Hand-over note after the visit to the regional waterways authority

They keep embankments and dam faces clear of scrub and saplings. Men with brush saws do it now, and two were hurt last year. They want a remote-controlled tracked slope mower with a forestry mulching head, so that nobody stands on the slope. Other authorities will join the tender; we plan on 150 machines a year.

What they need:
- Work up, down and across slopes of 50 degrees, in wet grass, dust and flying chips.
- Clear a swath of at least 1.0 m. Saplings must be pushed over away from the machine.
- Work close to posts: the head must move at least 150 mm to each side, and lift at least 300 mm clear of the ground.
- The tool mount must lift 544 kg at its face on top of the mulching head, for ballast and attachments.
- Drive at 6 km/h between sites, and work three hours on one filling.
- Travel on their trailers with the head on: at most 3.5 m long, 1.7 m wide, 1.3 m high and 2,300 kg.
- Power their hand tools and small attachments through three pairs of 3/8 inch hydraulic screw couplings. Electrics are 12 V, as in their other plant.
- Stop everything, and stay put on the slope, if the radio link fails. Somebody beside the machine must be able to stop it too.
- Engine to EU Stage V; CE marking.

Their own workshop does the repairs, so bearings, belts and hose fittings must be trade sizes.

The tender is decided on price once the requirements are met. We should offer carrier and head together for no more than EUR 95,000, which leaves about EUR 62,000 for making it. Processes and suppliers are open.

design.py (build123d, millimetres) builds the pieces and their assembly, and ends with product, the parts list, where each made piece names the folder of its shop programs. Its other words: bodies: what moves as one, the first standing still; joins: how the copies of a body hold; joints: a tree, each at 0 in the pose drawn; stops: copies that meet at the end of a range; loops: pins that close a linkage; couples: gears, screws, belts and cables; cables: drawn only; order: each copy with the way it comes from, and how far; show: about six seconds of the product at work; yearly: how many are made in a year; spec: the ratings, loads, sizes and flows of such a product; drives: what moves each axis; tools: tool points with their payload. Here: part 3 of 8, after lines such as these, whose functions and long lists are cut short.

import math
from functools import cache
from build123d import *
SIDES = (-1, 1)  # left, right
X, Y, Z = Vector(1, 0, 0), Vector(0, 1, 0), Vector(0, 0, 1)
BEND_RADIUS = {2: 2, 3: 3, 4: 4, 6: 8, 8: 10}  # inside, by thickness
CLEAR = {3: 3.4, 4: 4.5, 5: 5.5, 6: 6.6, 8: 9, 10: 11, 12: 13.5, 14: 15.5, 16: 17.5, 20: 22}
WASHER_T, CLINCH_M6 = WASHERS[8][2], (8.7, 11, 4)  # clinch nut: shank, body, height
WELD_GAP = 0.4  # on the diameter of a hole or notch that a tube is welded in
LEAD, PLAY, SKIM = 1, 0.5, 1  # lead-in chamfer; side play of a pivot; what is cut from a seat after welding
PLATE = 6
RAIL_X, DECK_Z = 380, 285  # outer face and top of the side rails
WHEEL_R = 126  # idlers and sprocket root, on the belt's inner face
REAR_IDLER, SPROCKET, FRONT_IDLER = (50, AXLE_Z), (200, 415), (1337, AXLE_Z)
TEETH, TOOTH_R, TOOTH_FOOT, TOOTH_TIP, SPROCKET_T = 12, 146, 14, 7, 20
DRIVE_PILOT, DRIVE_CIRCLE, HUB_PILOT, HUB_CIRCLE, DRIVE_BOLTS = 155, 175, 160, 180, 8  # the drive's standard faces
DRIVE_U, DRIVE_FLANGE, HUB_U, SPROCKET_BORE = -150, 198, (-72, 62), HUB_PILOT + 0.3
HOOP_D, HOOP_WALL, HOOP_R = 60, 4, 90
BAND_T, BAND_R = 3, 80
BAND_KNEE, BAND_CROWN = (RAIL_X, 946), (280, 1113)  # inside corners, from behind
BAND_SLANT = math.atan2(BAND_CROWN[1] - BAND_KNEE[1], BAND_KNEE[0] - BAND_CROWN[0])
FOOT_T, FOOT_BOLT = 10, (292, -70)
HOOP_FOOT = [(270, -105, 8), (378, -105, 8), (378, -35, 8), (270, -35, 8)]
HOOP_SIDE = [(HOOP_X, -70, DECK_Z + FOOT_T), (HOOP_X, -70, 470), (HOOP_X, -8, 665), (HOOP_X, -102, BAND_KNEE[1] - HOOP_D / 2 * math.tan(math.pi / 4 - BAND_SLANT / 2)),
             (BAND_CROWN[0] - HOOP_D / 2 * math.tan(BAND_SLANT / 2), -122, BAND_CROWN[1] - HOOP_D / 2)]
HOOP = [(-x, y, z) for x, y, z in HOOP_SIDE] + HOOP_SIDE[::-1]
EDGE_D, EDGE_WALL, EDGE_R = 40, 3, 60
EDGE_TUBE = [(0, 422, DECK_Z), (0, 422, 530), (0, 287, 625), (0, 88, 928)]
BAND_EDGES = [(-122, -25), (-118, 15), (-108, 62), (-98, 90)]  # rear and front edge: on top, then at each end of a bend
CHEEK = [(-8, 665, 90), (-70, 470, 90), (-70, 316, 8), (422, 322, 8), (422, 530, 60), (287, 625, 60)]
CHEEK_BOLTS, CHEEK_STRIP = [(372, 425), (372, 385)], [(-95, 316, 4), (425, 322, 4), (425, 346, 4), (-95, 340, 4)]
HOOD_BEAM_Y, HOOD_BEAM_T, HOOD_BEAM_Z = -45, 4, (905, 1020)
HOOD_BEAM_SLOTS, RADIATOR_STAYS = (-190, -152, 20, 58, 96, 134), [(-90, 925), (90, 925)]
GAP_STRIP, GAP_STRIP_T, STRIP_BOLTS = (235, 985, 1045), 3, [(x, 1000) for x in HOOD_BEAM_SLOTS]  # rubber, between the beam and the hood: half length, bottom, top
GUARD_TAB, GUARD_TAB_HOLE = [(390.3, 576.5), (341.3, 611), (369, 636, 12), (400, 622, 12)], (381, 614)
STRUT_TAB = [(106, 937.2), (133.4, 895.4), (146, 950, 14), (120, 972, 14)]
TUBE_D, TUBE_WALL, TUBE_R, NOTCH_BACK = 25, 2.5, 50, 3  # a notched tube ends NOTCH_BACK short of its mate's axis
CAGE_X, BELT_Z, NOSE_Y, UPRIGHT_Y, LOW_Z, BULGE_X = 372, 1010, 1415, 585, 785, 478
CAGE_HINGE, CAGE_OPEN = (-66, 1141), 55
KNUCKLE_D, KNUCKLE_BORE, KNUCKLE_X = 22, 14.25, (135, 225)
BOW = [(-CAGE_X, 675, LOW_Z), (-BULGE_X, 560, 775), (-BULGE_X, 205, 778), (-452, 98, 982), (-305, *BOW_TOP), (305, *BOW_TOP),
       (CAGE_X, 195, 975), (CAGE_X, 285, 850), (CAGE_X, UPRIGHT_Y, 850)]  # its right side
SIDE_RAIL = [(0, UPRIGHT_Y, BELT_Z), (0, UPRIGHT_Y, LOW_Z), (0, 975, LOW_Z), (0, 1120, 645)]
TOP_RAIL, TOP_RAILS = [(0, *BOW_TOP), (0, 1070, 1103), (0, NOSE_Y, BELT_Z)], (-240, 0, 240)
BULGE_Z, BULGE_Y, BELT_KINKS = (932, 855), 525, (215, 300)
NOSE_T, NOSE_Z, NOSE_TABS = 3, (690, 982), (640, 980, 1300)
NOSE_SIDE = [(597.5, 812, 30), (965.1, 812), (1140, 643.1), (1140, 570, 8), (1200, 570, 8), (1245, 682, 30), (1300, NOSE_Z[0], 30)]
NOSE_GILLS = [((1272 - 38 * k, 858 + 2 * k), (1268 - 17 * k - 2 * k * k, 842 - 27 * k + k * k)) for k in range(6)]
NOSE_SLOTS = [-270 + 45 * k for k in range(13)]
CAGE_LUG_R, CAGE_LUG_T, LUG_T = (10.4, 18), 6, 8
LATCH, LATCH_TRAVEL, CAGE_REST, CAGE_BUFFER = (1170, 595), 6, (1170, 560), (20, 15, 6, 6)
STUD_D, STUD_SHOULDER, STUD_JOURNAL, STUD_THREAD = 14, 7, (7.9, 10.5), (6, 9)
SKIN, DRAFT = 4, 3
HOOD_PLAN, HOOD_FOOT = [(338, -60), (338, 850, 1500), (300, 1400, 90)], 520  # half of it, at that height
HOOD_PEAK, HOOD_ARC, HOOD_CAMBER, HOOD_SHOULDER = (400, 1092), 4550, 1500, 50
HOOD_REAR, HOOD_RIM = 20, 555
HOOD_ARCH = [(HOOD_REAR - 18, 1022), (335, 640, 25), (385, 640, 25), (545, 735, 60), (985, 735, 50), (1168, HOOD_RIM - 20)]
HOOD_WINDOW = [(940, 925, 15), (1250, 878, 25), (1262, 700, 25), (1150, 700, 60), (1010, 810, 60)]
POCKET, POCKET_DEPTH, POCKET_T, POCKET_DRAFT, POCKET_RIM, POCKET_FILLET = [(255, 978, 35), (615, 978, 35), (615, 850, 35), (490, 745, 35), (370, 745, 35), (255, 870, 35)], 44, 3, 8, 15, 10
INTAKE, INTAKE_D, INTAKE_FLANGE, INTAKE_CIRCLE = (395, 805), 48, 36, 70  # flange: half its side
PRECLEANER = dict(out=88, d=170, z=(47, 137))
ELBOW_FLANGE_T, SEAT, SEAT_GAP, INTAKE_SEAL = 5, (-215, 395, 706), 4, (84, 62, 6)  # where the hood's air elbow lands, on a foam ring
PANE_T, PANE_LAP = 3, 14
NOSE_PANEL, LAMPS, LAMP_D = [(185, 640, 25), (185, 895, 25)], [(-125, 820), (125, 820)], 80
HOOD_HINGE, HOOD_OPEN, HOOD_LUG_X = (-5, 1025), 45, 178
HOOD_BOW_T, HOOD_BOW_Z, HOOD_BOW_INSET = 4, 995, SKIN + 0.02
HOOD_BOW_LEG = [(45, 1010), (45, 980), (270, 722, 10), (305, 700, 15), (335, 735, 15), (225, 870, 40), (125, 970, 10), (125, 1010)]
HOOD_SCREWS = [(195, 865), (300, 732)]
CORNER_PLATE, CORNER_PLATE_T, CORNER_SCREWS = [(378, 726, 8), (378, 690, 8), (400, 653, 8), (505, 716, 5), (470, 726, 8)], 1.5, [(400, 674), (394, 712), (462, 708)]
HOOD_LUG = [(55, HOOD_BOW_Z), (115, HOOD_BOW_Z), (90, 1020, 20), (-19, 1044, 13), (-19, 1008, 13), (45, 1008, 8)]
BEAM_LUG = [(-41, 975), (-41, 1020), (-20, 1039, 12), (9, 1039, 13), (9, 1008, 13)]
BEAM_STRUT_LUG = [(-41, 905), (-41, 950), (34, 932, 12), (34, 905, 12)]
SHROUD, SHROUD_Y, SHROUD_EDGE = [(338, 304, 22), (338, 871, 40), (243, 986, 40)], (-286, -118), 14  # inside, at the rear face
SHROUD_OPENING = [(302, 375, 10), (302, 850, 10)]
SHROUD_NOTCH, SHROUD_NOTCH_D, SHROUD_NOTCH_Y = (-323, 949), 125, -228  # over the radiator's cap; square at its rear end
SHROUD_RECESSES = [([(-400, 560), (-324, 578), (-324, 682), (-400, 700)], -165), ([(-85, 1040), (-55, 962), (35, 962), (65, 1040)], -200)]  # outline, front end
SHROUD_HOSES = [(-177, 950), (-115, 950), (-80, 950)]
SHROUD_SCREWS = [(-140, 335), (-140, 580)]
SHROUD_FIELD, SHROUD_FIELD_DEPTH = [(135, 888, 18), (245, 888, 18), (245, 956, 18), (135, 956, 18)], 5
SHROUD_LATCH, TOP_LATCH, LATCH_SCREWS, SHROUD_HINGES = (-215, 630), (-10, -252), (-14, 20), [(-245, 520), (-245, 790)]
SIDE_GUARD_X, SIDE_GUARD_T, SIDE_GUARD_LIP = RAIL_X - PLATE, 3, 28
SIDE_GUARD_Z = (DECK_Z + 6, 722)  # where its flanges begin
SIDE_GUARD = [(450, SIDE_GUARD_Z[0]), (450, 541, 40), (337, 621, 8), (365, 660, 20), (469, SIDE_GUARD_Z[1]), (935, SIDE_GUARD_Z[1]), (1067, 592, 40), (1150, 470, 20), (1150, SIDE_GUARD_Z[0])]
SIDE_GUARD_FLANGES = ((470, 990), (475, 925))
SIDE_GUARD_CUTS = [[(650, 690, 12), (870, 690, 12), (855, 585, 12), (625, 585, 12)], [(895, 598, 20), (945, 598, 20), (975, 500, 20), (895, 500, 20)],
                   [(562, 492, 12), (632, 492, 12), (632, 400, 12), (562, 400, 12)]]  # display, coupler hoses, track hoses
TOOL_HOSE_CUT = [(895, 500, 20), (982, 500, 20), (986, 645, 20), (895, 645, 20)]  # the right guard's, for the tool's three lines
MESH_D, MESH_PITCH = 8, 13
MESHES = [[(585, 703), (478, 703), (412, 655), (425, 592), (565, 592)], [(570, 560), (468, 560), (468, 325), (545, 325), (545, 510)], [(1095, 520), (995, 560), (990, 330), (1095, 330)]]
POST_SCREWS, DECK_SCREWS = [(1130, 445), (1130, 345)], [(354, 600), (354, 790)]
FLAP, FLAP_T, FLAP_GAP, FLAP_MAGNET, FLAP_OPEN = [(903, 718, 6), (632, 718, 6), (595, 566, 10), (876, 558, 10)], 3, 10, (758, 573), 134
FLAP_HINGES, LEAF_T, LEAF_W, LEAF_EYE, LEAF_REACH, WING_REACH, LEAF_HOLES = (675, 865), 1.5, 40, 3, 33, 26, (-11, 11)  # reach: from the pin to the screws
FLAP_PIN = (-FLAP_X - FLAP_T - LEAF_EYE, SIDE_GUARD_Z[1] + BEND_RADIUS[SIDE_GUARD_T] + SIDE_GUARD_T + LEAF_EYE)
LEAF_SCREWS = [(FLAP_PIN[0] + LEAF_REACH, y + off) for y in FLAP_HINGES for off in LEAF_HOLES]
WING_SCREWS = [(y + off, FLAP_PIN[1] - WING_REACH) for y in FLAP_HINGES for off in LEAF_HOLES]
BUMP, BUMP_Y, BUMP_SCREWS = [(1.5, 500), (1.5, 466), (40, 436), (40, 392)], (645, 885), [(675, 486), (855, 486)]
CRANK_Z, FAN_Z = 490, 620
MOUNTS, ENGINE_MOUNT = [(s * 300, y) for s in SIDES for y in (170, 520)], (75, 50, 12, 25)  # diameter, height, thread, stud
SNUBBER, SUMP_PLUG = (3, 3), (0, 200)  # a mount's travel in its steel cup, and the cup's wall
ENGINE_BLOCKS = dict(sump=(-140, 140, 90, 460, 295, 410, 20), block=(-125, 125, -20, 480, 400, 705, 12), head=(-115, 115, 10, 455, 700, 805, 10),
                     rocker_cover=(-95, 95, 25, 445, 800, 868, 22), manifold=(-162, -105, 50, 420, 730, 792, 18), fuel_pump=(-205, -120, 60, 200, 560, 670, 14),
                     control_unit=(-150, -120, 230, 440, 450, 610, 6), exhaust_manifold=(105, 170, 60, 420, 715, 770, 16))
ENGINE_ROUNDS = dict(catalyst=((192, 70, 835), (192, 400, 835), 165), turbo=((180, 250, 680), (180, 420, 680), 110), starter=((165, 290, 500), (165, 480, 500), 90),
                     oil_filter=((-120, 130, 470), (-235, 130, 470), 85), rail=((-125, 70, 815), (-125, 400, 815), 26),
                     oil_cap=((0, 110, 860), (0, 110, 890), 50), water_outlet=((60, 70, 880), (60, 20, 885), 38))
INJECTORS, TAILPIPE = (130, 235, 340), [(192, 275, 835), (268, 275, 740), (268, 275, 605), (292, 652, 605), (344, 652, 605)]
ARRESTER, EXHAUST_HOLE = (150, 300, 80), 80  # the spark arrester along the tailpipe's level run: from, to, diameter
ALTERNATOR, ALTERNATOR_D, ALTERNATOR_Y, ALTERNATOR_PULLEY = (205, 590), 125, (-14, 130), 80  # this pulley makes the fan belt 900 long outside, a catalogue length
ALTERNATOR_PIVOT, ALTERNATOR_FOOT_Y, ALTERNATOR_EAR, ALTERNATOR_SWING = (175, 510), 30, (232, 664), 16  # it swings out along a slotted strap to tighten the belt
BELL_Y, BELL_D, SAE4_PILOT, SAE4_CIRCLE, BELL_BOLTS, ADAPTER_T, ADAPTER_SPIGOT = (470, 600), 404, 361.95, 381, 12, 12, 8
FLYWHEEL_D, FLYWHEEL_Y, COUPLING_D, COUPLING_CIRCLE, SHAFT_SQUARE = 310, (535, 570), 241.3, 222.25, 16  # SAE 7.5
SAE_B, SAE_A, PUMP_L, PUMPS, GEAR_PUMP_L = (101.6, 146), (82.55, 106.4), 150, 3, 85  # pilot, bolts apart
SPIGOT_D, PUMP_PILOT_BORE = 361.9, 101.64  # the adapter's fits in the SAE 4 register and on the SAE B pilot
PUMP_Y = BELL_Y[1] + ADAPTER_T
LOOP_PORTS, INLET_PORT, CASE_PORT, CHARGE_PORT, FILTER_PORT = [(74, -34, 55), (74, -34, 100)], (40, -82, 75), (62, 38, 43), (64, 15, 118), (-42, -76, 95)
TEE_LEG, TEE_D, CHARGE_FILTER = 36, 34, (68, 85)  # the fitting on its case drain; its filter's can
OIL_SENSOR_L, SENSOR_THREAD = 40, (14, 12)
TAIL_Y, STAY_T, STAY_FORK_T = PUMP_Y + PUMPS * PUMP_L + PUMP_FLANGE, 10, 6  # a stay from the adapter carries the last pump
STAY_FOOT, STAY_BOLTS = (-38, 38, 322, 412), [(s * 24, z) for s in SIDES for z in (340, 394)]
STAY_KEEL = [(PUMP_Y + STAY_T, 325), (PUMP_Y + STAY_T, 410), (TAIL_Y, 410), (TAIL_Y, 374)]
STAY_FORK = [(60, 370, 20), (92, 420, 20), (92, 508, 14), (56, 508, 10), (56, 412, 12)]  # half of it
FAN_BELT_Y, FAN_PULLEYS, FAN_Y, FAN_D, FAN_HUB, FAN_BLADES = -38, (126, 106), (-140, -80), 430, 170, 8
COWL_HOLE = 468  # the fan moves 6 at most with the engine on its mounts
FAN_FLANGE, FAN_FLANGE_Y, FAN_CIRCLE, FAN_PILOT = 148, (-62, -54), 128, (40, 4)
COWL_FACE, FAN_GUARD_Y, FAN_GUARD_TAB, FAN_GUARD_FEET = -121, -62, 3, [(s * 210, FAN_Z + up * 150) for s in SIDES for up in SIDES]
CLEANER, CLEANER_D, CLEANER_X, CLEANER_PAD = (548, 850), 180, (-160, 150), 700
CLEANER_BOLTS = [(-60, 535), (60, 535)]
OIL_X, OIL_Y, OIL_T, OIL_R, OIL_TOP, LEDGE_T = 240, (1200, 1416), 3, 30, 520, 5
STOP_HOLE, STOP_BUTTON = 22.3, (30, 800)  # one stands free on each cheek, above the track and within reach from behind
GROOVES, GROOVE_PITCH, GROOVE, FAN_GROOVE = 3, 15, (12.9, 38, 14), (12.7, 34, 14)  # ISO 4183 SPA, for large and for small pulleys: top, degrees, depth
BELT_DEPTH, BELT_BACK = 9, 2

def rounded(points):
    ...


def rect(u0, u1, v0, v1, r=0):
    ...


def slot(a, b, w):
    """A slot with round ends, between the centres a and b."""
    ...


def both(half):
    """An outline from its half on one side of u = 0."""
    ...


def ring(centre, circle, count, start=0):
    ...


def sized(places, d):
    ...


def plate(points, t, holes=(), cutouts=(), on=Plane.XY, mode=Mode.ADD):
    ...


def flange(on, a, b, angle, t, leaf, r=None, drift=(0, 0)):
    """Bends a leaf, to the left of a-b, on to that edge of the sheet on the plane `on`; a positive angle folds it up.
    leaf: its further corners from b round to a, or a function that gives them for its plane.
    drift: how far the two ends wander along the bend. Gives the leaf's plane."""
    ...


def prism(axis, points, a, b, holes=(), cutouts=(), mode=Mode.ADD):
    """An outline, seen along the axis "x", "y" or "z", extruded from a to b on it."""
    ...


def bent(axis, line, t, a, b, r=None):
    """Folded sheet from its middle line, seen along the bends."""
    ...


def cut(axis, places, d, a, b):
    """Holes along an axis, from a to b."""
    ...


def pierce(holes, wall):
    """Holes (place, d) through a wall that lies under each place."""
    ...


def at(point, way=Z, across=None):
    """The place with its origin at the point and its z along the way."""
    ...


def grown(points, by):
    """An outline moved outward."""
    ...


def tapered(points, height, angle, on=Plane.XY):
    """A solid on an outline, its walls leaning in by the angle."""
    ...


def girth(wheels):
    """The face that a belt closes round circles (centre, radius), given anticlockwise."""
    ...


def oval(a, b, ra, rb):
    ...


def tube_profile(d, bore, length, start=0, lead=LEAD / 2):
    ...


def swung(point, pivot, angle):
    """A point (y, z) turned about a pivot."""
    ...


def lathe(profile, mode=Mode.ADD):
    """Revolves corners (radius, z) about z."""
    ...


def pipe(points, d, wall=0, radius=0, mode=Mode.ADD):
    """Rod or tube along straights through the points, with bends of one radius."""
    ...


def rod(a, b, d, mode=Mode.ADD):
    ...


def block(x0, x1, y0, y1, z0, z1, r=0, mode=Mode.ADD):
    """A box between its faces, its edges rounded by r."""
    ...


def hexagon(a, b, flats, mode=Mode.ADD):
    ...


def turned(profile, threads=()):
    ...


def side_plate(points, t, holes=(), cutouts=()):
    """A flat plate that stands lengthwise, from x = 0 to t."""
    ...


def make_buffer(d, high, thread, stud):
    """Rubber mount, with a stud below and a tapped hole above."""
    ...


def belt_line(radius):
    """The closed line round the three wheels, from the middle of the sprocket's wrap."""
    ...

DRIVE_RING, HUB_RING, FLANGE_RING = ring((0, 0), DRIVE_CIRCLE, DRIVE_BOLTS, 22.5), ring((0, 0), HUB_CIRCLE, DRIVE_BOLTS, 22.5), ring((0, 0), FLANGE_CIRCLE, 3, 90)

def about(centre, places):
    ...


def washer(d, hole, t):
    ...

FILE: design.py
@cache
def make_drive_hub():
    """The turning part: the planetary reducer's housing."""
    seat = -SPROCKET_T / 2
    with BuildPart() as hub:
        lathe([(55.05, HUB_U[0]), (82, HUB_U[0]), (82, seat - 16), (100, seat - 16), (100, seat), (HUB_PILOT / 2 - 0.03, seat), (HUB_PILOT / 2 - 0.03, 12), (76, 14), (76, HUB_U[1] - 4),
               (72, HUB_U[1]), (66, HUB_U[1]), (66, HUB_U[1] - 3), (0, HUB_U[1] - 3), (0, 10.2), (55.05, 10.2)])
        cut("z", HUB_RING, 10, seat - 16, seat)
        for x in (-40, 40):  # fill and drain plugs
            hexagon((x, 0, HUB_U[1] - 3), (x, 0, HUB_U[1]), 17)
    return hub.part


@cache
def make_sprocket():
    first = belt_line(WHEEL_R).position_at(0) - Vector(0, *SPROCKET)
    root = math.sqrt((WHEEL_R - 0.1) ** 2 - TOOTH_FOOT ** 2)
    gap = 180 / TEETH
    tooth = [(root, -TOOTH_FOOT, 4), (TOOTH_R, -TOOTH_TIP, 4), (TOOTH_R, TOOTH_TIP, 4), (root, TOOTH_FOOT, 4), (*swung((WHEEL_R, 0), (0, 0), gap), 60)]
    start = math.degrees(math.atan2(first.Z, first.Y))
    with BuildPart() as sprocket:
        plate([(*swung(p, (0, 0), start + 2 * gap * k), p[2]) for k in range(TEETH) for p in tooth], SPROCKET_T, [(0, 0, SPROCKET_BORE), *sized(HUB_RING, CLEAR[10])])
    return sprocket.part


# ---------------------------------------------------------------- hoop
def make_hoop_tube():
    with BuildPart() as hoop:
        pipe(HOOP, HOOP_D, HOOP_WALL, HOOP_R)
    return hoop.part


@cache
def make_edge_tube():
    with BuildPart() as tube:
        pipe(EDGE_TUBE, EDGE_D, EDGE_WALL, EDGE_R)
    return tube.part


def make_hoop_band():
    """Both cheeks and the band over the top, from one sheet."""
    upper, lower = math.degrees(BAND_SLANT), 90 - math.degrees(BAND_SLANT)
    set_back = [BAND_R * math.tan(math.radians(a / 2)) for a in (upper, lower)]
    flat, slant = BAND_CROWN[0] - set_back[0], math.dist(BAND_KNEE, BAND_CROWN) - sum(set_back)
    (rear0, front0), (rear1, front1), (rear2, front2), (rear3, front3) = BAND_EDGES
    top = Plane.XY.offset(BAND_CROWN[1])

    def cheek(on):
        return [(*tuple(on.to_local_coords(Vector(RAIL_X, y, z)))[:2], r) for y, z, r in CHEEK]

    with BuildPart() as band:
        plate(rect(0, flat, rear0, front0), BAND_T, on=top)
        shoulder = flange(top, (flat, front0), (flat, rear0), -upper, BAND_T, [(front0 - rear2, slant), (front0 - front2, slant)], BAND_R, (front0 - front1, rear0 - rear1))
        flange(shoulder, (front0 - front2, slant), (front0 - rear2, slant), -lower, BAND_T, cheek, BAND_R, (front2 - front3, rear2 - rear3))
        cut("x", CHEEK_BOLTS, CLEAR[10], RAIL_X, RAIL_X + BAND_T)
        cut("x", [STOP_BUTTON], STOP_HOLE, RAIL_X, RAIL_X + BAND_T)
        mirror(about=Plane.YZ)
    return band.part


@cache
def make_hoop_foot():
    with BuildPart() as foot:
        prism("z", HOOP_FOOT, -FOOT_T / 2, FOOT_T / 2, [(*FOOT_BOLT, CLEAR[12]), (*HOOP_SIDE[0][:2], 12)])
    return foot.part


@cache
def make_cheek_strip():
    return side_plate(CHEEK_STRIP, BAND_T)


def make_gap_strip():
    (half, low, top), face, lug = GAP_STRIP, HOOD_BEAM_Y + HOOD_BEAM_T, (HOOD_LUG_X - LUG_T - 2, HOOD_LUG_X + 2)
    with BuildPart() as strip:
        prism("y", both([(lug[0], low), (lug[0], HOOD_BEAM_Z[1] + 7, 3), (lug[1], HOOD_BEAM_Z[1] + 7, 3), (lug[1], low), (half, low, 5), (half, top, 5)]), face, face + GAP_STRIP_T, sized(STRIP_BOLTS, CLEAR[8]))
    return strip.part


def make_hood_beam():
    top = BAND_KNEE[0] - (HOOD_BEAM_Z[1] - BAND_KNEE[1]) / math.tan(BAND_SLANT)
    with BuildPart() as beam:
        prism("y", both([(RAIL_X, HOOD_BEAM_Z[0]), (*BAND_KNEE, BAND_R), (top, HOOD_BEAM_Z[1])]), HOOD_BEAM_Y, HOOD_BEAM_Y + HOOD_BEAM_T, sized(RADIATOR_STAYS, CLEAR[8]),
              [slot((x, HOOD_BEAM_Z[1] - 45), (x, HOOD_BEAM_Z[1] - 18), 9) for x in HOOD_BEAM_SLOTS])
    return beam.part


@cache
def make_cage_lug():
    foot = BAND_CROWN[1] + BAND_T
    with BuildPart() as lug:
        extrude(Plane.YZ * oval(CAGE_HINGE, (CAGE_HINGE[0], foot), *CAGE_LUG_R), CAGE_LUG_T, X)
        split(bisect_by=Plane.XY.offset(foot), keep=Keep.TOP)
        cut("x", [CAGE_HINGE], 10.3, 0, CAGE_LUG_T)
    return lug.part


@cache
def make_beam_lug():
    return side_plate(BEAM_LUG, LUG_T, [(*HOOD_HINGE, 10)])


@cache
def make_beam_strut_lug():
    return side_plate(BEAM_STRUT_LUG, LUG_T)


@cache
def make_strut_tab():
    return side_plate(STRUT_TAB, LUG_T)


@cache
def make_guard_tab():
    return side_plate(GUARD_TAB, LUG_T, [(*GUARD_TAB_HOLE, 8)])


@cache
def make_strut_stud():
    """A gas strut's pin, welded on by its foot."""
    (journal, wide), (thread, long) = STUD_JOURNAL, STUD_THREAD
    eye, end = STUD_SHOULDER + wide, STUD_SHOULDER + wide + long
    return turned([(0, 0), (STUD_D / 2, 0), (STUD_D / 2, STUD_SHOULDER), (journal / 2, STUD_SHOULDER), (journal / 2, eye), (thread / 2 - 0.8, eye), (thread / 2 - 0.8, eye + 1.5),
                   (thread / 2, eye + 1.5), (thread / 2, end - 0.7), (thread / 2 - 0.7, end), (0, end)])


# ---------------------------------------------------------------- cage
def on_bow(k, z):
    """Where the bow's straight k passes the height z, and the way it runs."""
    a, b = Vector(BOW[k]), Vector(BOW[k + 1])
    return a + (b - a) * ((z - a.Z) / (b.Z - a.Z)), (b - a).normalized()


def notched(points, first, last):
    """A cage tube's line with its ends drawn back, and its notches (centre, way of the mating tube)."""
    line = [Vector(p) for p in points]
    notches = [(line[k], way) for k, way in ((0, first), (-1, last)) if way is not None]
    for k, inward, way in ((0, 1, first), (-1, -2, last)):
        if way is not None:
            line[k] = line[k] + (line[inward] - line[k]).normalized() * NOTCH_BACK
    return line, notches


CAGE_TUBES = {
    "bow": notched(BOW, Y, Z),
    "belt rail": notched([on_bow(3, BELT_Z)[0], (-CAGE_X, BELT_KINKS[0], BELT_Z), (-CAGE_X, NOSE_Y, BELT_Z), (CAGE_X, NOSE_Y, BELT_Z), (CAGE_X, BELT_KINKS[1], BELT_Z), on_bow(5, BELT_Z)[0]],
                         on_bow(3, BELT_Z)[1], on_bow(5, BELT_Z)[1]),
    "side rail": notched(SIDE_RAIL, Y, None),
    "top rail": notched(TOP_RAIL, X, X),
    **{name: notched([(-CAGE_X, UPRIGHT_Y, z), (-BULGE_X, BULGE_Y, z), on_bow(2, z)[0]], Z, on_bow(2, z)[1]) for name, z in zip(("upper bar", "lower bar"), BULGE_Z)},
}
NOTCH_L = 40


@cache
def cage_tube(name):
    line, notches = CAGE_TUBES[name]
    with BuildPart() as tube:
        pipe(line, TUBE_D, TUBE_WALL, TUBE_R)
        for centre, way in notches:
            rod(centre - way * NOTCH_L, centre + way * NOTCH_L, TUBE_D + WELD_GAP, Mode.SUBTRACT)
    return tube.part


def make_cage_bow():
    return cage_tube("bow")


def make_belt_rail():
    return cage_tube("belt rail")


def make_side_rail():
    return cage_tube("side rail")


def make_top_rail():
    return cage_tube("top rail")


def make_upper_bar():
    return cage_tube("upper bar")


def make_lower_bar():
    return cage_tube("lower bar")


@cache
def make_knuckle():
    return turned(tube_profile(KNUCKLE_D, KNUCKLE_BORE, KNUCKLE_X[1] - KNUCKLE_X[0]))


@cache
def make_hinge_sleeve():
    """The hinge bolt clamps it between the lugs, and the knuckle turns on it."""
    return turned(rect(10.5 / 2, KNUCKLE_BORE / 2 - 0.15, -PLAY, KNUCKLE_X[1] - KNUCKLE_X[0] + PLAY))


@cache
def make_rail_plug():
    bore = TUBE_D / 2 - TUBE_WALL
    return turned([(0, -12), (bore - 2, -12), (bore + 0.03, -10), (bore + 0.03, 0), (TUBE_D / 2, 0), (TUBE_D / 2, 3, 2), (0, 3)])


@cache
def make_edge_cap():
    return turned(rect(0, EDGE_D / 2 - EDGE_WALL / 2, 0, 2))


def make_nose_guard():
    rear, tab_top, front = NOSE_SIDE[0][0], BELT_Z - TUBE_D / 2, NOSE_Y + NOSE_T
    tabs = [corner for y in NOSE_TABS[::-1] for corner in ((y + 10, NOSE_Z[1]), (y + 10, tab_top), (y - 10, tab_top), (y - 10, NOSE_Z[1]))]
    with BuildPart() as guard:
        bent("z", both([(CAGE_X, rear), (CAGE_X, NOSE_Y)]), NOSE_T, CAGE_REST[1], BELT_Z, TUBE_R - NOSE_T / 2)
        prism("x", [*NOSE_SIDE, (front, NOSE_Z[0]), (front, NOSE_Z[1]), *tabs, (rear, NOSE_Z[1])], -RAIL_X, RAIL_X, [(*LATCH, 7)], [slot(a, b, 8) for a, b in NOSE_GILLS], Mode.INTERSECT)
        for x in NOSE_SLOTS:
            prism("y", slot((x, NOSE_Z[0] + 50), (x, NOSE_Z[1] - 50), 28), NOSE_Y - NOSE_T, front, mode=Mode.SUBTRACT)
    return guard.part


def make_latch_body():
    """Index plunger M12 x 1.5: its pin holds the cage shut."""
    with BuildPart() as body:
        rod((0, 0, -PLATE), (0, 0, 22), 12)
        hexagon((0, 0, 0), (0, 0, 6), 17)
        cut("z", [(0, 0)], 6.1, -PLATE, 22)
        cut("z", [(0, 0)], 9, 4, 8 + LATCH_TRAVEL)
    return body.part


def make_latch_pin():
    return turned([(0, -PLATE - 5), (3, -PLATE - 5), (3, 4), (4.4, 4), (4.4, 8), (3, 8), (3, 22), (8, 22), (8, 30), (13, 34, 3), (13, 42, 4), (0, 42)])


# ---------------------------------------------------------------- hood and shroud
LEAN = math.radians(DRAFT)


def hood_wall(s, inset=0, front=False):
    """The plane of the hood's side, behind or before its bend, with z inward and y up."""
    (x0, y0, _), (x1, y1, _) = HOOD_PLAN[1], HOOD_PLAN[2]
    along = Vector(s * (x1 - x0), y1 - y0, 0).normalized() if front else Y
    out = along.cross(Z) * (s * math.cos(LEAN)) + Z * math.sin(LEAN)
    return Plane(Vector(s * x0, y0, HOOD_FOOT) - out * inset, x_dir=along * -s, z_dir=-out)


def on_wall(s, points):
    """Corners (y, z) as they lie in that plane."""
    return [(-s * (p[0] - HOOD_PLAN[1][1]), p[1] - HOOD_FOOT, *p[2:]) for p in points]


def wall_place(s, point, inset=0):
    """A place on the hood's side, its z outward."""
    on = hood_wall(s, inset)
    return at(on.from_local_coords(on_wall(s, [point])[0]), -on.z_dir)


def trim_plane(s):
    """The hood is routed lying on its other side."""
    return Plane((s * 300, 0, 0), x_dir=Y * s, z_dir=hood_wall(-s).z_dir)


def hood_cuts(s):
    """What is routed out of one side, in the trim plane."""
    arch = [*HOOD_ARCH, (HOOD_ARCH[0][0], HOOD_ARCH[-1][1])]
    return [[(s * p[0], *p[1:]) for p in points] for points in (arch, HOOD_WINDOW, *[grown(POCKET, 2)] * (s < 0))]


NOSE = Plane((0, HOOD_PLAN[2][1], HOOD_FOOT), x_dir=-X, z_dir=Y * math.cos(LEAN) + Z * math.sin(LEAN))


def nose_place(point, out=0):
    return NOSE.location * Pos(point[0], point[1] - HOOD_FOOT, out)


@cache
def hood_body(inset):
    """The hood as a solid; inset by the skin, it is the forming tool."""
    plan = grown(both(HOOD_PLAN), -inset / math.cos(LEAN))
    axis = Plane((0, HOOD_PEAK[0], HOOD_PEAK[1] - HOOD_ARC), x_dir=-Z, z_dir=X)
    with BuildPart() as body:
        add(tapered(plan, HOOD_PEAK[1] - HOOD_FOOT + 30, DRAFT, Plane.XY.offset(HOOD_FOOT)))
        add(Solid.make_torus(HOOD_ARC - HOOD_CAMBER, HOOD_CAMBER - inset, axis), mode=Mode.INTERSECT)
        fillet(body.faces().filter_by(GeomType.TORUS).edges(), HOOD_SHOULDER - inset)
    return body.part


def make_hood():
    outer, inner = hood_body(0), hood_body(SKIN)
    with BuildPart() as hood:
        add(outer)
        add(inner, mode=Mode.SUBTRACT)
        block(-RAIL_X, RAIL_X, HOOD_REAR, NOSE_Y, HOOD_RIM, BAND_CROWN[1], mode=Mode.INTERSECT)
        for s in SIDES:
            for points in hood_cuts(s):
                plate(points, 120, on=trim_plane(s).offset(-80), mode=Mode.SUBTRACT)
        pierce(HOOD_HOLES, SKIN)
    return hood.part


CORNER_PLACES = [wall_place(s, p) for s in SIDES for p in CORNER_SCREWS]
HOOD_HOLES = [(wall_place(s, p), CLEAR[8]) for s in SIDES for p in HOOD_SCREWS] + [(nose_place(p), CLEAR[10]) for p in LAMPS] + [(place, CLEAR[5]) for place in CORNER_PLACES]


@cache
def make_corner_plate():
    """Stiffens the tip of the hood's side."""
    with BuildPart() as corner:
        plate(on_wall(-1, CORNER_PLATE), CORNER_PLATE_T, on_wall(-1, sized(CORNER_SCREWS, CLEAR[5])), on=Plane.XY.offset(-CORNER_PLATE_T / 2))
    return corner.part


def pocket_body(skin):
    with BuildPart() as body:
        add(tapered(grown(on_wall(-1, POCKET), skin / math.cos(math.radians(POCKET_DRAFT))), POCKET_DEPTH + skin, POCKET_DRAFT))
        fillet(body.edges().group_by(Axis.Z)[-1], POCKET_FILLET + skin)
    return body.part


INTAKE_AT = on_wall(-1, [INTAKE])[0]
INTAKE_SCREWS = ring((0, 0), INTAKE_CIRCLE, 4, 45)
INTAKE_PLACE = hood_wall(-1, SKIN).location * Pos(*INTAKE_AT, POCKET_DEPTH)

def make_intake_pocket():
    """The recess that the pre-cleaner stands in, bonded behind the hood's opening."""
    outer, inner = pocket_body(POCKET_T), pocket_body(0)
    with BuildPart() as pocket:
        plate(grown(on_wall(-1, POCKET), POCKET_RIM), POCKET_T)
        add(outer)
        add(inner, mode=Mode.SUBTRACT)
        cut("z", [INTAKE_AT], INTAKE_D, POCKET_DEPTH - 1, POCKET_DEPTH + POCKET_T)
        cut("z", about(INTAKE_AT, INTAKE_SCREWS), CLEAR[5], POCKET_DEPTH - 1, POCKET_DEPTH + POCKET_T)
    return pocket.part


def make_precleaner():
    out, r, (low, high) = -PRECLEANER["out"], PRECLEANER["d"] / 2, PRECLEANER["z"]
    with BuildPart() as cleaner:
        pipe([(0, 0, 0), (0, 0, out), (0, low + 5, out)], INTAKE_D + 4, 2, 40)
        add(at((0, 0, out), Y) * turned([(0, low), (r - 8, low), (r - 3, low + 6), (r - 3, high - 22), (r, high - 22), (r, high - 8, 5), (r - 30, high), (0, high)]))
        plate(rect(-INTAKE_FLANGE, INTAKE_FLANGE, -INTAKE_FLANGE, INTAKE_FLANGE, 12), 8, [(0, 0, INTAKE_D + 2), *sized(INTAKE_SCREWS, 5)], on=Plane.XY.offset(-8))
    return cleaner.part


def make_air_elbow():
    """Carries the air from the pre-cleaner down to the seat on the air cleaner."""
    on = Plane(INTAKE_PLACE).offset(POCKET_T)
    knee = on.origin + on.z_dir * ((SEAT[0] - on.origin.X) / on.z_dir.X)
    with BuildPart() as elbow:
        pipe([on.origin + on.z_dir, knee, (SEAT[0], knee.Y, SEAT[2] + SEAT_GAP + 1.5)], INTAKE_D + 4, 2, 32)
        plate(rect(-INTAKE_FLANGE, INTAKE_FLANGE, -INTAKE_FLANGE, INTAKE_FLANGE, 12), ELBOW_FLANGE_T, [(0, 0, INTAKE_D + 2), *sized(INTAKE_SCREWS, CLEAR[5])], on=on)
        add(Pos(SEAT[0], knee.Y, SEAT[2] + SEAT_GAP) * washer(2 * INTAKE_D, INTAKE_D + 2, ELBOW_FLANGE_T))
    return elbow.part


def make_intake_seal():
    return washer(*INTAKE_SEAL)


@cache
def make_side_pane():
    with BuildPart() as pane:
        plate(grown(on_wall(-1, HOOD_WINDOW), PANE_LAP), PANE_T / 2)
        mirror(about=Plane.XY)
    return pane.part


def make_nose_pane():
    with BuildPart() as pane:
        plate(both(NOSE_PANEL), PANE_T, sized(LAMPS, CLEAR[10]))
    return pane.part


@cache
def make_lamp():
    return turned([(0, -22), (5, -22), (5, 0), (LAMP_D / 2, 0), (LAMP_D / 2, 14, 3), (LAMP_D / 2 - 6, 14), (LAMP_D / 4, 18), (0, 19)])


def make_hood_bow():
    """The steel inside the hood's rear edge, that hinges and struts act on."""
    def leg(z):
        return HOOD_PLAN[0][0] - (z - HOOD_FOOT) * math.tan(LEAN) - (HOOD_BOW_INSET + HOOD_BOW_T / 2) / math.cos(LEAN), z

    with BuildPart() as bow:
        bent("y", both([leg(690), leg(HOOD_BOW_Z - HOOD_BOW_T / 2)]), HOOD_BOW_T, 0, 400)
        prism("x", HOOD_BOW_LEG, -RAIL_X, RAIL_X, mode=Mode.INTERSECT)
        pierce(HOOD_HOLES[:4], SKIN + HOOD_BOW_T)
    return bow.part


@cache
def make_hood_lug():
    return side_plate(HOOD_LUG, LUG_T, [(*HOOD_HINGE, 10.3)])


@cache
def make_hood_rest():
    return turned([(0, 0), (15, 0), (12, HOOD_RIM - OIL_TOP - LEDGE_T, 2), (0, HOOD_RIM - OIL_TOP - LEDGE_T)])


SHROUD_BACK = Plane((0, SHROUD_Y[0], 0), x_dir=-X, z_dir=Y)


def shroud_place(s, point, x=SHROUD[0][0], out=SKIN):
    """A place on the shroud's side, its z outward."""
    normal = Vector(s * math.cos(LEAN), -math.sin(LEAN), 0)
    return at(Vector(s * (x + (point[0] - SHROUD_Y[0]) * math.tan(LEAN)), *point) + normal * out, normal, Z)


LATCH_PLACES = [shroud_place(-1, SHROUD_LATCH, -SHROUD_RECESSES[0][0][1][0]),
                Pos(TOP_LATCH[0], SHROUD_Y[0], SHROUD_RECESSES[1][0][1][1]) * Rot(DRAFT, 0, 0) * Pos(0, TOP_LATCH[1] - SHROUD_Y[0], SKIN)]
SHROUD_FITTINGS = [place * Pos(0, v, 0) for place in LATCH_PLACES for v in LATCH_SCREWS] + [shroud_place(1, p) * Pos(u, 0, 0) for p in SHROUD_HINGES for u in (-18, 18)]
SHROUD_HOLES = [(shroud_place(s, p), CLEAR[8]) for s in SIDES for p in SHROUD_SCREWS] + [(place, CLEAR[5]) for place in SHROUD_FITTINGS]


@cache
def shroud_tool():
    depth = SHROUD_Y[1] - SHROUD_Y[0] + 20
    with BuildPart() as tool:
        add(tapered(grown(both(SHROUD), depth * math.tan(LEAN)), depth, DRAFT, Plane((0, SHROUD_Y[0] + depth, 0), x_dir=X, z_dir=-Y)))
        fillet(tool.edges().group_by(Axis.Y)[0], SHROUD_EDGE)
        for points, front in SHROUD_RECESSES:
            whole, recess = tool.part, tapered([(-x, z, 12) for x, z in points], front - SHROUD_Y[0], DRAFT, SHROUD_BACK)
            recess = recess.fillet(2 * SKIN, recess.edges().group_by(Axis.Y)[-1])
            add(recess, mode=Mode.SUBTRACT)
            fillet(new_edges(whole, recess, combined=tool.part), 1.5 * SKIN)
        add(tapered([(-x, z, r) for x, z, r in SHROUD_FIELD], SHROUD_FIELD_DEPTH, 55, SHROUD_BACK), mode=Mode.SUBTRACT)
    return tool.part


def make_shroud():
    tool = shroud_tool()
    with BuildPart() as shroud:
        add(offset(tool.solid(), SKIN, mode=Mode.PRIVATE))
        add(tool, mode=Mode.SUBTRACT)
        split(bisect_by=Plane.XZ.offset(-SHROUD_Y[1]), keep=Keep.TOP)
        prism("y", both(SHROUD_OPENING), SHROUD_Y[0] - SKIN - 1, SHROUD_Y[0] + 5, mode=Mode.SUBTRACT)
        cut("y", [SHROUD_NOTCH], SHROUD_NOTCH_D, SHROUD_NOTCH_Y, SHROUD_Y[1])
        cut("y", SHROUD_HOSES, 16, SHROUD_Y[0] - SKIN - 1, SHROUD_Y[0] + 5)
        pierce(SHROUD_HOLES, SKIN)
    return shroud.part


@cache
def make_screen_latch():
    with BuildPart() as latch:
        plate(rect(-17, 17, -42, 42, 4), 2, [(0, v, CLEAR[5]) for v in LATCH_SCREWS])
        for x in (-17, 14):
            prism("x", [(-36, 2), (40, 2), (40, 8), (-20, 20, 5), (-36, 20, 5)], x, x + 3)
        rod((-17, -28, 13), (17, -28, 13), 7)
        block(-14, 14, 30, 40, 2, 8)
    return latch.part


@cache
def make_screen_hinge():
    with BuildPart() as hinge:
        plate(rect(-30, 30, -14, 30, 3), 4, [(u, 0, CLEAR[5]) for u in (-18, 18)])
        rod((-30, 28, 9), (30, 28, 9), 16)
    return hinge.part


# ---------------------------------------------------------------- side guards
def perforation(zone):
    """Staggered holes inside a convex outline."""
    edges = [(Vector(*a), (Vector(*b) - Vector(*a)).normalized()) for a, b in zip(zone, [*zone[1:], zone[0]])]
    rise, (ys, zs) = MESH_PITCH * math.sqrt(3) / 2, zip(*zone)
    grid = [(min(ys) + MESH_PITCH * (i + j % 2 / 2), min(zs) + rise * j) for j in range(int((max(zs) - min(zs)) / rise) + 1) for i in range(int((max(ys) - min(ys)) / MESH_PITCH) + 1)]
    return [(*p, MESH_D) for p in grid if len({along.cross(Vector(*p) - start).Z > 0 for start, along in edges}) == 1]


@cache
def side_guard():
    inner, middle = SIDE_GUARD_X - SIDE_GUARD_T, SIDE_GUARD_X - SIDE_GUARD_T / 2
    holes = [*sized(POST_SCREWS + BUMP_SCREWS, CLINCH_M6[0]), (*GUARD_TAB_HOLE, CLEAR[8]), *[h for zone in MESHES for h in perforation(zone)]]
    with BuildPart() as guard:
        for z, way, span in zip(SIDE_GUARD_Z, (-1, 1), SIDE_GUARD_FLANGES):
            level = z + way * (BEND_RADIUS[SIDE_GUARD_T] + SIDE_GUARD_T / 2)
            bent("y", [(middle, z), (middle, level), (SIDE_GUARD_X - SIDE_GUARD_LIP, level)], SIDE_GUARD_T, *span)
        cut("z", DECK_SCREWS, CLEAR[8], DECK_Z, DECK_Z + SIDE_GUARD_T)
        prism("x", SIDE_GUARD, inner, SIDE_GUARD_X, holes, SIDE_GUARD_CUTS[1:])
    return guard.part


def make_right_guard():
    """With the hole that the exhaust blows through, and more room for the tool's hoses."""
    plain = side_guard()
    with BuildPart() as guard:
        add(plain)
        prism("x", TOOL_HOSE_CUT, SIDE_GUARD_X - SIDE_GUARD_T, SIDE_GUARD_X, mode=Mode.SUBTRACT)
        cut("x", [TAILPIPE[-1][1:]], EXHAUST_HOLE, SIDE_GUARD_X - SIDE_GUARD_T, SIDE_GUARD_X)
    return guard.part


def make_left_guard():
    """With the window before the display."""
    right = side_guard()
    with BuildPart() as guard:
        add(right.mirror(Plane.YZ))
        prism("x", SIDE_GUARD_CUTS[0], -SIDE_GUARD_X, SIDE_GUARD_T - SIDE_GUARD_X, mode=Mode.SUBTRACT)
        cut("z", LEAF_SCREWS, CLINCH_M6[0], SIDE_GUARD_Z[1], FLAP_PIN[1])
    return guard.part


def make_flap():
    """Is lifted to reach the display's keys."""
    return side_plate(FLAP, FLAP_T, sized([*WING_SCREWS, FLAP_MAGNET], CLEAR[6]))


@cache
def make_hinge_leaf():
    """The half of a flap hinge that lies on the guard, with the pin."""
    half, middle = LEAF_W / 2, LEAF_W / 6
    with BuildPart() as leaf:
        prism("z", rect(0, LEAF_REACH + 9, -half, half), -LEAF_EYE, LEAF_T - LEAF_EYE, [(LEAF_REACH, y, CLEAR[6]) for y in LEAF_HOLES])
        rod((0, -half, 0), (0, half, 0), 2 * LEAF_EYE + 0.2)
        block(-5, 5, -middle, middle, -5, 5, mode=Mode.SUBTRACT)
        rod((0, -half, 0), (0, half, 0), LEAF_EYE)
    return leaf.part


@cache
def make_hinge_wing():
    """The half that carries the flap."""
    half, middle = LEAF_W / 2, LEAF_W / 6 - 0.2
    with BuildPart() as wing:
        prism("x", both([(middle, 0), (middle, -5), (half, -5), (half, -WING_REACH - 9)]), LEAF_EYE - LEAF_T, LEAF_EYE, [(y, -WING_REACH, CLEAR[6]) for y in LEAF_HOLES])
        rod((0, -middle, 0), (0, middle, 0), 2 * LEAF_EYE + 0.2)
        cut("y", [(0, 0)], LEAF_EYE + 0.1, -middle, middle)
    return wing.part


def make_flap_magnet():
    return turned([(0, -12), (3, -12), (3, 0), (8, 0), (8, FLAP_GAP), (0, FLAP_GAP)])


BUMP_MIDDLE = sum(BUMP_Y) / 2


@cache
def make_bump_cover():
    with BuildPart() as cover:
        bent("y", BUMP, SIDE_GUARD_T, BUMP_Y[0] - BUMP_MIDDLE, BUMP_Y[1] - BUMP_MIDDLE)
        cut("x", [(y - BUMP_MIDDLE, z) for y, z in BUMP_SCREWS], CLEAR[6], 0, SIDE_GUARD_T)
    return cover.part


# ---------------------------------------------------------------- power pack
CRANK = (0, CRANK_Z)
PUMP_BOLTS = [(s * SAE_B[1] / 2, CRANK_Z) for s in SIDES]
FOOT_Z = DECK_Z + ENGINE_MOUNT[1]
BELL_RING, COUPLING_RING, FAN_RING = ring(CRANK, SAE4_CIRCLE, BELL_BOLTS, 15), ring(CRANK, COUPLING_CIRCLE, 8), ring((0, FAN_Z), FAN_CIRCLE, 3)
ENGINE_REAR = ENGINE_BLOCKS["block"][2]
ENGINE_TAPS = ([((x, BELL_Y[1], z), -Y, 10, 22) for x, z in BELL_RING] + [((x, y, CLEANER_PAD), -Z, 8, 16) for x, y in CLEANER_BOLTS]
               + [((ALTERNATOR_PIVOT[0], ALTERNATOR_FOOT_Y, ALTERNATOR_PIVOT[1]), Y, 10, 20)])
EAR_TAP = [((ALTERNATOR_EAR[0], ALTERNATOR_Y[0], ALTERNATOR_EAR[1]), Y, 8, 14)]
FLYWHEEL_TAPS = [((x, FLYWHEEL_Y[1], z), -Y, 8, 16) for x, z in COUPLING_RING]
FAN_BOSS = FAN_FLANGE_Y[0] - FAN_Y[1]
FAN_TAPS, COWL_TAPS = [((x, z - FAN_Z, -FAN_BOSS), Z, 8, 14) for x, z in FAN_RING], [((x, COWL_FACE, z), -Y, 8, 14) for x, z in FAN_GUARD_FEET]


def plain_taps(holes):
    """A bought unit's threads, without the core holes."""
    for mouth, way, d, depth in holes:
        rod(mouth, Vector(mouth) + way * depth, d, Mode.SUBTRACT)


def make_engine():
    """Three-cylinder turbo diesel with its SAE 4 housing, feet, alternator lug and strap, and lagged catalyst, spark arrester and tailpipe."""
    ear, pivot, level = Vector(*ALTERNATOR_EAR), Vector(*ALTERNATOR_PIVOT), (Vector(TAILPIPE[3]) - Vector(TAILPIPE[2])).normalized()
    swing = (ear - pivot).normalized().cross(Z)
    root, near, far, tip = (tuple(ear + swing * length)[:2] for length in (-130, -ALTERNATOR_SWING, ALTERNATOR_SWING, ALTERNATOR_SWING + 2))
    with BuildPart() as engine:
        for size in ENGINE_BLOCKS.values():
            block(*size)
        for a, b, d in ENGINE_ROUNDS.values():
            add(at(a, Vector(b) - Vector(a)) * turned(tube_profile(d, 0, math.dist(a, b), lead=d / 12)))
        for y in INJECTORS:
            pipe([(-125, y, 815), (-125, y, 885), (-40, y, 885), (-40, y, 860)], 8, radius=16)
        pipe(TAILPIPE, 45, radius=48)
        add(at(TAILPIPE[2], level) * turned(tube_profile(ARRESTER[2], 0, ARRESTER[1] - ARRESTER[0], ARRESTER[0], 8)))
        prism("y", slot(root, tip, 24), ENGINE_REAR, ALTERNATOR_Y[0], cutouts=[slot(near, far, CLEAR[8])])
        rod((root[0], ENGINE_REAR, root[1]), (root[0], ALTERNATOR_FOOT_Y, root[1]), 22)
        prism("y", slot((100, pivot.Y), ALTERNATOR_PIVOT, 30), ALTERNATOR_FOOT_Y, ALTERNATOR_FOOT_Y + 30)
        hexagon((*SUMP_PLUG, ENGINE_BLOCKS["sump"][4]), (*SUMP_PLUG, ENGINE_BLOCKS["sump"][4] - 8), 19)
        rod((0, BELL_Y[0], CRANK_Z), (0, BELL_Y[1], CRANK_Z), BELL_D)
        block(-85, 85, BELL_Y[0] + 30, BELL_Y[1] - 20, CRANK_Z + 150, CLEANER_PAD)
        for x, y in MOUNTS:
            prism("y", [(x * 0.38, 480), (x * 0.38, 400), (x * 0.7, FOOT_Z), (x * 1.12, FOOT_Z), (x * 1.12, FOOT_Z + 15), (x * 0.86, FOOT_Z + 15)], y - 30, y + 30)
        cut("z", MOUNTS, CLEAR[12], FOOT_Z, FOOT_Z + 15)
        cut("y", [CRANK], SAE4_PILOT, FLYWHEEL_Y[0] - 5, BELL_Y[1])
        cut("y", [CRANK], 60.1, ENGINE_REAR, BELL_Y[1])
        cut("y", [(0, FAN_Z)], 30.1, ENGINE_REAR, ENGINE_REAR + 60)
        cut("y", [(0, FAN_Z)], 40.1, ENGINE_REAR + 50, ENGINE_REAR + 60.2)
        plain_taps(ENGINE_TAPS)
    return engine.part


@cache
def make_engine_mount():
    """Captive: its steel cup stops the engine on a slope, or in a jolt."""
    (d, high, *_), (travel, wall), plain = ENGINE_MOUNT, SNUBBER, make_buffer(*ENGINE_MOUNT)
    with BuildPart() as mount:
        add(plain)
        lathe([(0, 0), (d / 2 + travel + wall, 0), (d / 2 + travel + wall, high - travel), (d / 2 + travel, high - travel), (d / 2 + travel, wall), (0, wall)])
    return mount.part


def make_alternator():
    (x, z), (rear, front) = ALTERNATOR, ALTERNATOR_Y
    with BuildPart() as alternator:
        add(at((x, rear, z), Y) * turned(tube_profile(ALTERNATOR_D, 0, front - rear, lead=10)))
        prism("y", slot(ALTERNATOR, ALTERNATOR_PIVOT, 26), rear, ALTERNATOR_FOOT_Y, [(*ALTERNATOR_PIVOT, 10.2)])
        prism("y", slot(ALTERNATOR, ALTERNATOR_EAR, 22), rear, rear + 14)
        cut("y", [ALTERNATOR], 17.1, rear, front - 20)
        cut("y", [ALTERNATOR], 84.1, rear + 39.8, front - 39.8)
        plain_taps(EAR_TAP)
    return alternator.part


def make_alternator_rotor():
    r, (rear, front) = ALTERNATOR_PULLEY / 2, ALTERNATOR_Y
    return turned([(0, FAN_BELT_Y - 10), (r, FAN_BELT_Y - 10), *grooved(r, [FAN_BELT_Y]), (r, FAN_BELT_Y + 10), (8.5, FAN_BELT_Y + 10), (8.5, rear + 40), (42, rear + 40), (42, front - 40),
                   (8.5, front - 40), (8.5, front - 21), (0, front - 21)])


def groove_width(groove, sunk):
    top, angle, _ = groove
    return top - 2 * sunk * math.tan(math.radians(angle / 2))


def grooved(radius, middles, groove=FAN_GROOVE):
    """The rim of a V-belt pulley, along rising z."""
    (top, _, depth), bottom = groove, groove_width(groove, groove[2])
    return [corner for z in middles for corner in ((radius, z - top / 2), (radius - depth, z - bottom / 2), (radius - depth, z + bottom / 2), (radius, z + top / 2))]


def v_belt(pulleys, middles, groove=FAN_GROOVE):
    """A banded V-belt on pulleys (centre, outside diameter)."""
    top, tip = groove[0], groove_width(groove, BELT_DEPTH)
    levels = [(z + side * wide / 2, sunk) for z in middles for side, wide, sunk in ((-1, top - 0.1, -0.05), (-1, tip - 0.1, BELT_DEPTH), (1, tip - 0.1, BELT_DEPTH), (1, top - 0.1, -0.05))]
    with BuildPart() as belt:
        extrude(Pos(0, 0, levels[0][0]) * girth([(c, d / 2 + BELT_BACK) for c, d in pulleys]), levels[-1][0] - levels[0][0], Z)
        add(Solid.make_loft([Pos(0, 0, z) * girth([(c, d / 2 - sunk) for c, d in pulleys]).outer_wire() for z, sunk in levels], ruled=True), mode=Mode.SUBTRACT)
    return belt.part


def make_crankshaft():
    """With the flywheel, whose recess centres the coupling, and the fan belt's pulley."""
    r, face = FAN_PULLEYS[0] / 2, ENGINE_REAR - 0.2
    with BuildPart() as crank:
        add(at((0, 0, CRANK_Z), Y) * turned([(0, FAN_BELT_Y - 10), (r, FAN_BELT_Y - 10), *grooved(r, [FAN_BELT_Y]), (r, FAN_BELT_Y + 10), (36, FAN_BELT_Y + 10), (36, face), (30, face),
                                             (30, FLYWHEEL_Y[0] - 4.8), (50, FLYWHEEL_Y[0] - 4.8), (50, FLYWHEEL_Y[0]), (FLYWHEEL_D / 2, FLYWHEEL_Y[0]), (FLYWHEEL_D / 2, FLYWHEEL_Y[1] + 5),
                                             (COUPLING_D / 2 + 0.03, FLYWHEEL_Y[1] + 5), (COUPLING_D / 2 + 0.03, FLYWHEEL_Y[1]), (0, FLYWHEEL_Y[1])]))
        plain_taps(FLYWHEEL_TAPS)
    return crank.part


def make_fan_spindle():
    r, face, (rear, front), (pilot, long) = FAN_PULLEYS[1] / 2, ENGINE_REAR - 0.2, FAN_FLANGE_Y, FAN_PILOT
    with BuildPart() as spindle:
        add(at((0, 0, FAN_Z), Y) * turned([(0, rear - long), (pilot / 2, rear - long), (pilot / 2, rear), (FAN_FLANGE / 2, rear), (FAN_FLANGE / 2, front), (35, front),
                                           (35, FAN_BELT_Y - 10), (r, FAN_BELT_Y - 10), *grooved(r, [FAN_BELT_Y]), (r, FAN_BELT_Y + 10), (22, FAN_BELT_Y + 10),
                                           (22, face), (15, face), (15, ENGINE_REAR + 50.2), (20, ENGINE_REAR + 50.2), (20, ENGINE_REAR + 60), (0, ENGINE_REAR + 60)]))
        cut("y", FAN_RING, CLEAR[8], rear, front)
    return spindle.part


def make_fan_belt():
    return v_belt([(CRANK, FAN_PULLEYS[0]), (ALTERNATOR, ALTERNATOR_PULLEY), ((0, FAN_Z), FAN_PULLEYS[1])], [0])


def make_fan():
    """Its blades turn over in the hub to blow the radiator clean."""
    deep = FAN_Y[1] - FAN_Y[0]
    blade = Rot(30, 0, 0) * Solid.extrude(rounded([(FAN_HUB / 2 - 6, -25), (FAN_D / 2 - 4, -44, 12), (FAN_D / 2 - 4, 44, 12), (FAN_HUB / 2 - 6, 25)]), Z * 4)
    with BuildPart() as fan:
        lathe([(0, -FAN_BOSS), (FAN_FLANGE / 2, -FAN_BOSS), (FAN_FLANGE / 2, 0), (FAN_HUB / 2, 0, 8), (FAN_HUB / 2, deep, 12), (38, deep), (38, 10), (0, 10)])
        add([Rot(0, 0, 360 * k / FAN_BLADES) * Pos(0, 0, deep / 2) * blade for k in range(FAN_BLADES)])
        cut("z", [(0, 0)], FAN_PILOT[0] + 0.05, -FAN_BOSS, FAN_PILOT[1] + 1 - FAN_BOSS)
        plain_taps(FAN_TAPS)
    return fan.part


def make_fan_guard():
    """The belt passes between its innermost wire and the spindle's flange."""
    rim, step, hub = COWL_HOLE // 2 + 4, 12, Vector(0, FAN_GUARD_Y + 2.5, FAN_Z)
    with BuildPart() as guard:
        wires = [(r, 0) for r in range(rim - 12 * step, rim, step)] + [(rim, -step * k) for k in range(5)]
        add([at((0, FAN_GUARD_Y + y, FAN_Z), Y) * turned(rect(r - 1.5, r + 1.5, -1.5, 1.5)) for r, y in wires])
        for x, z in FAN_GUARD_FEET:
            out = Vector(x, 0, z - FAN_Z).normalized()
            knee = hub + out * (rim + 3)
            rod(hub + out * (wires[0][0] - 2), hub + out * (rim + 8), 6)
            rod(knee, (knee.X, COWL_FACE + 1, knee.Z), 5)
            prism("y", slot((x, z), (x - 12 * out.X, z - 12 * out.Z), 20), COWL_FACE, COWL_FACE + FAN_GUARD_TAB, [(x, z, CLEAR[8])])
    return guard.part


def make_pump_adapter(spigot=SPIGOT_D):
    """Its spigot sits in the engine's SAE 4 register, and is cut in one set-up with the pump's SAE B pilot."""
    inner = BELL_Y[1] - ADAPTER_SPIGOT
    with BuildPart() as adapter:
        rod((0, BELL_Y[1], CRANK_Z), (0, PUMP_Y, CRANK_Z), BELL_D)
        rod((0, inner, CRANK_Z), (0, BELL_Y[1], CRANK_Z), spigot)
        cut("y", BELL_RING, CLEAR[10], inner, PUMP_Y)
        cut("y", [CRANK], PUMP_PILOT_BORE, inner, PUMP_Y)
        cut("y", PUMP_BOLTS, 12, inner, PUMP_Y)
        cut("y", STAY_BOLTS, 10, inner, PUMP_Y)
    return adapter.part


def make_stay_foot():
    with BuildPart() as foot:
        prism("y", rect(*STAY_FOOT, 6), PUMP_Y, PUMP_Y + STAY_T, sized(STAY_BOLTS, CLEAR[10]))
    return foot.part


def make_stay_keel():
    return side_plate(STAY_KEEL, STAY_T)


def make_stay_fork():
    """It is jacked up until it bears half of the pumps' weight, and then the last pump's bolts are tightened."""
    with BuildPart() as fork:
        prism("y", both(STAY_FORK), TAIL_Y, TAIL_Y + STAY_FORK_T, sized(PUMP_BOLTS, CLEAR[12]))
    return fork.part


def shaft_square(start, end, play=0, mode=Mode.ADD):
    """A pump's splined end, drawn square."""
    half = (SHAFT_SQUARE + play) / 2
    prism("z", rect(-half, half, -half, half), start, end, mode=mode)


def make_coupling():
    with BuildPart() as coupling:
        lathe([(0, 0), (COUPLING_D / 2, 0), (COUPLING_D / 2, 10), (40, 10), (32, 28), (0, 28)])
        shaft_square(0, 28, 0.1, Mode.SUBTRACT)
        cut("z", about((0, -CRANK_Z), COUPLING_RING), CLEAR[8], 0, 10)
    return coupling.part


def two_bolt_flange(face, start, end, hole, turn=0):
    pilot, apart = face
    plate([(-apart / 2 - 30, 0, 15), (0, -pilot / 2 - 22, pilot / 2), (apart / 2 + 30, 0, 15), (0, pilot / 2 + 22, pilot / 2)], end - start, [(s * apart / 2, 0, hole) for s in SIDES],
          on=Plane.XY.offset(start).rotated((0, 0, turn)))


PUMP_TAPS = [((s * SAE_B[1] / 2, 0, PUMP_L), -Z, 12, 15) for s in SIDES]


TEE = Vector(CASE_PORT) + X * TEE_LEG
SENSOR_PORT = (TEE + Z * TEE_LEG, -Z, *SENSOR_THREAD)
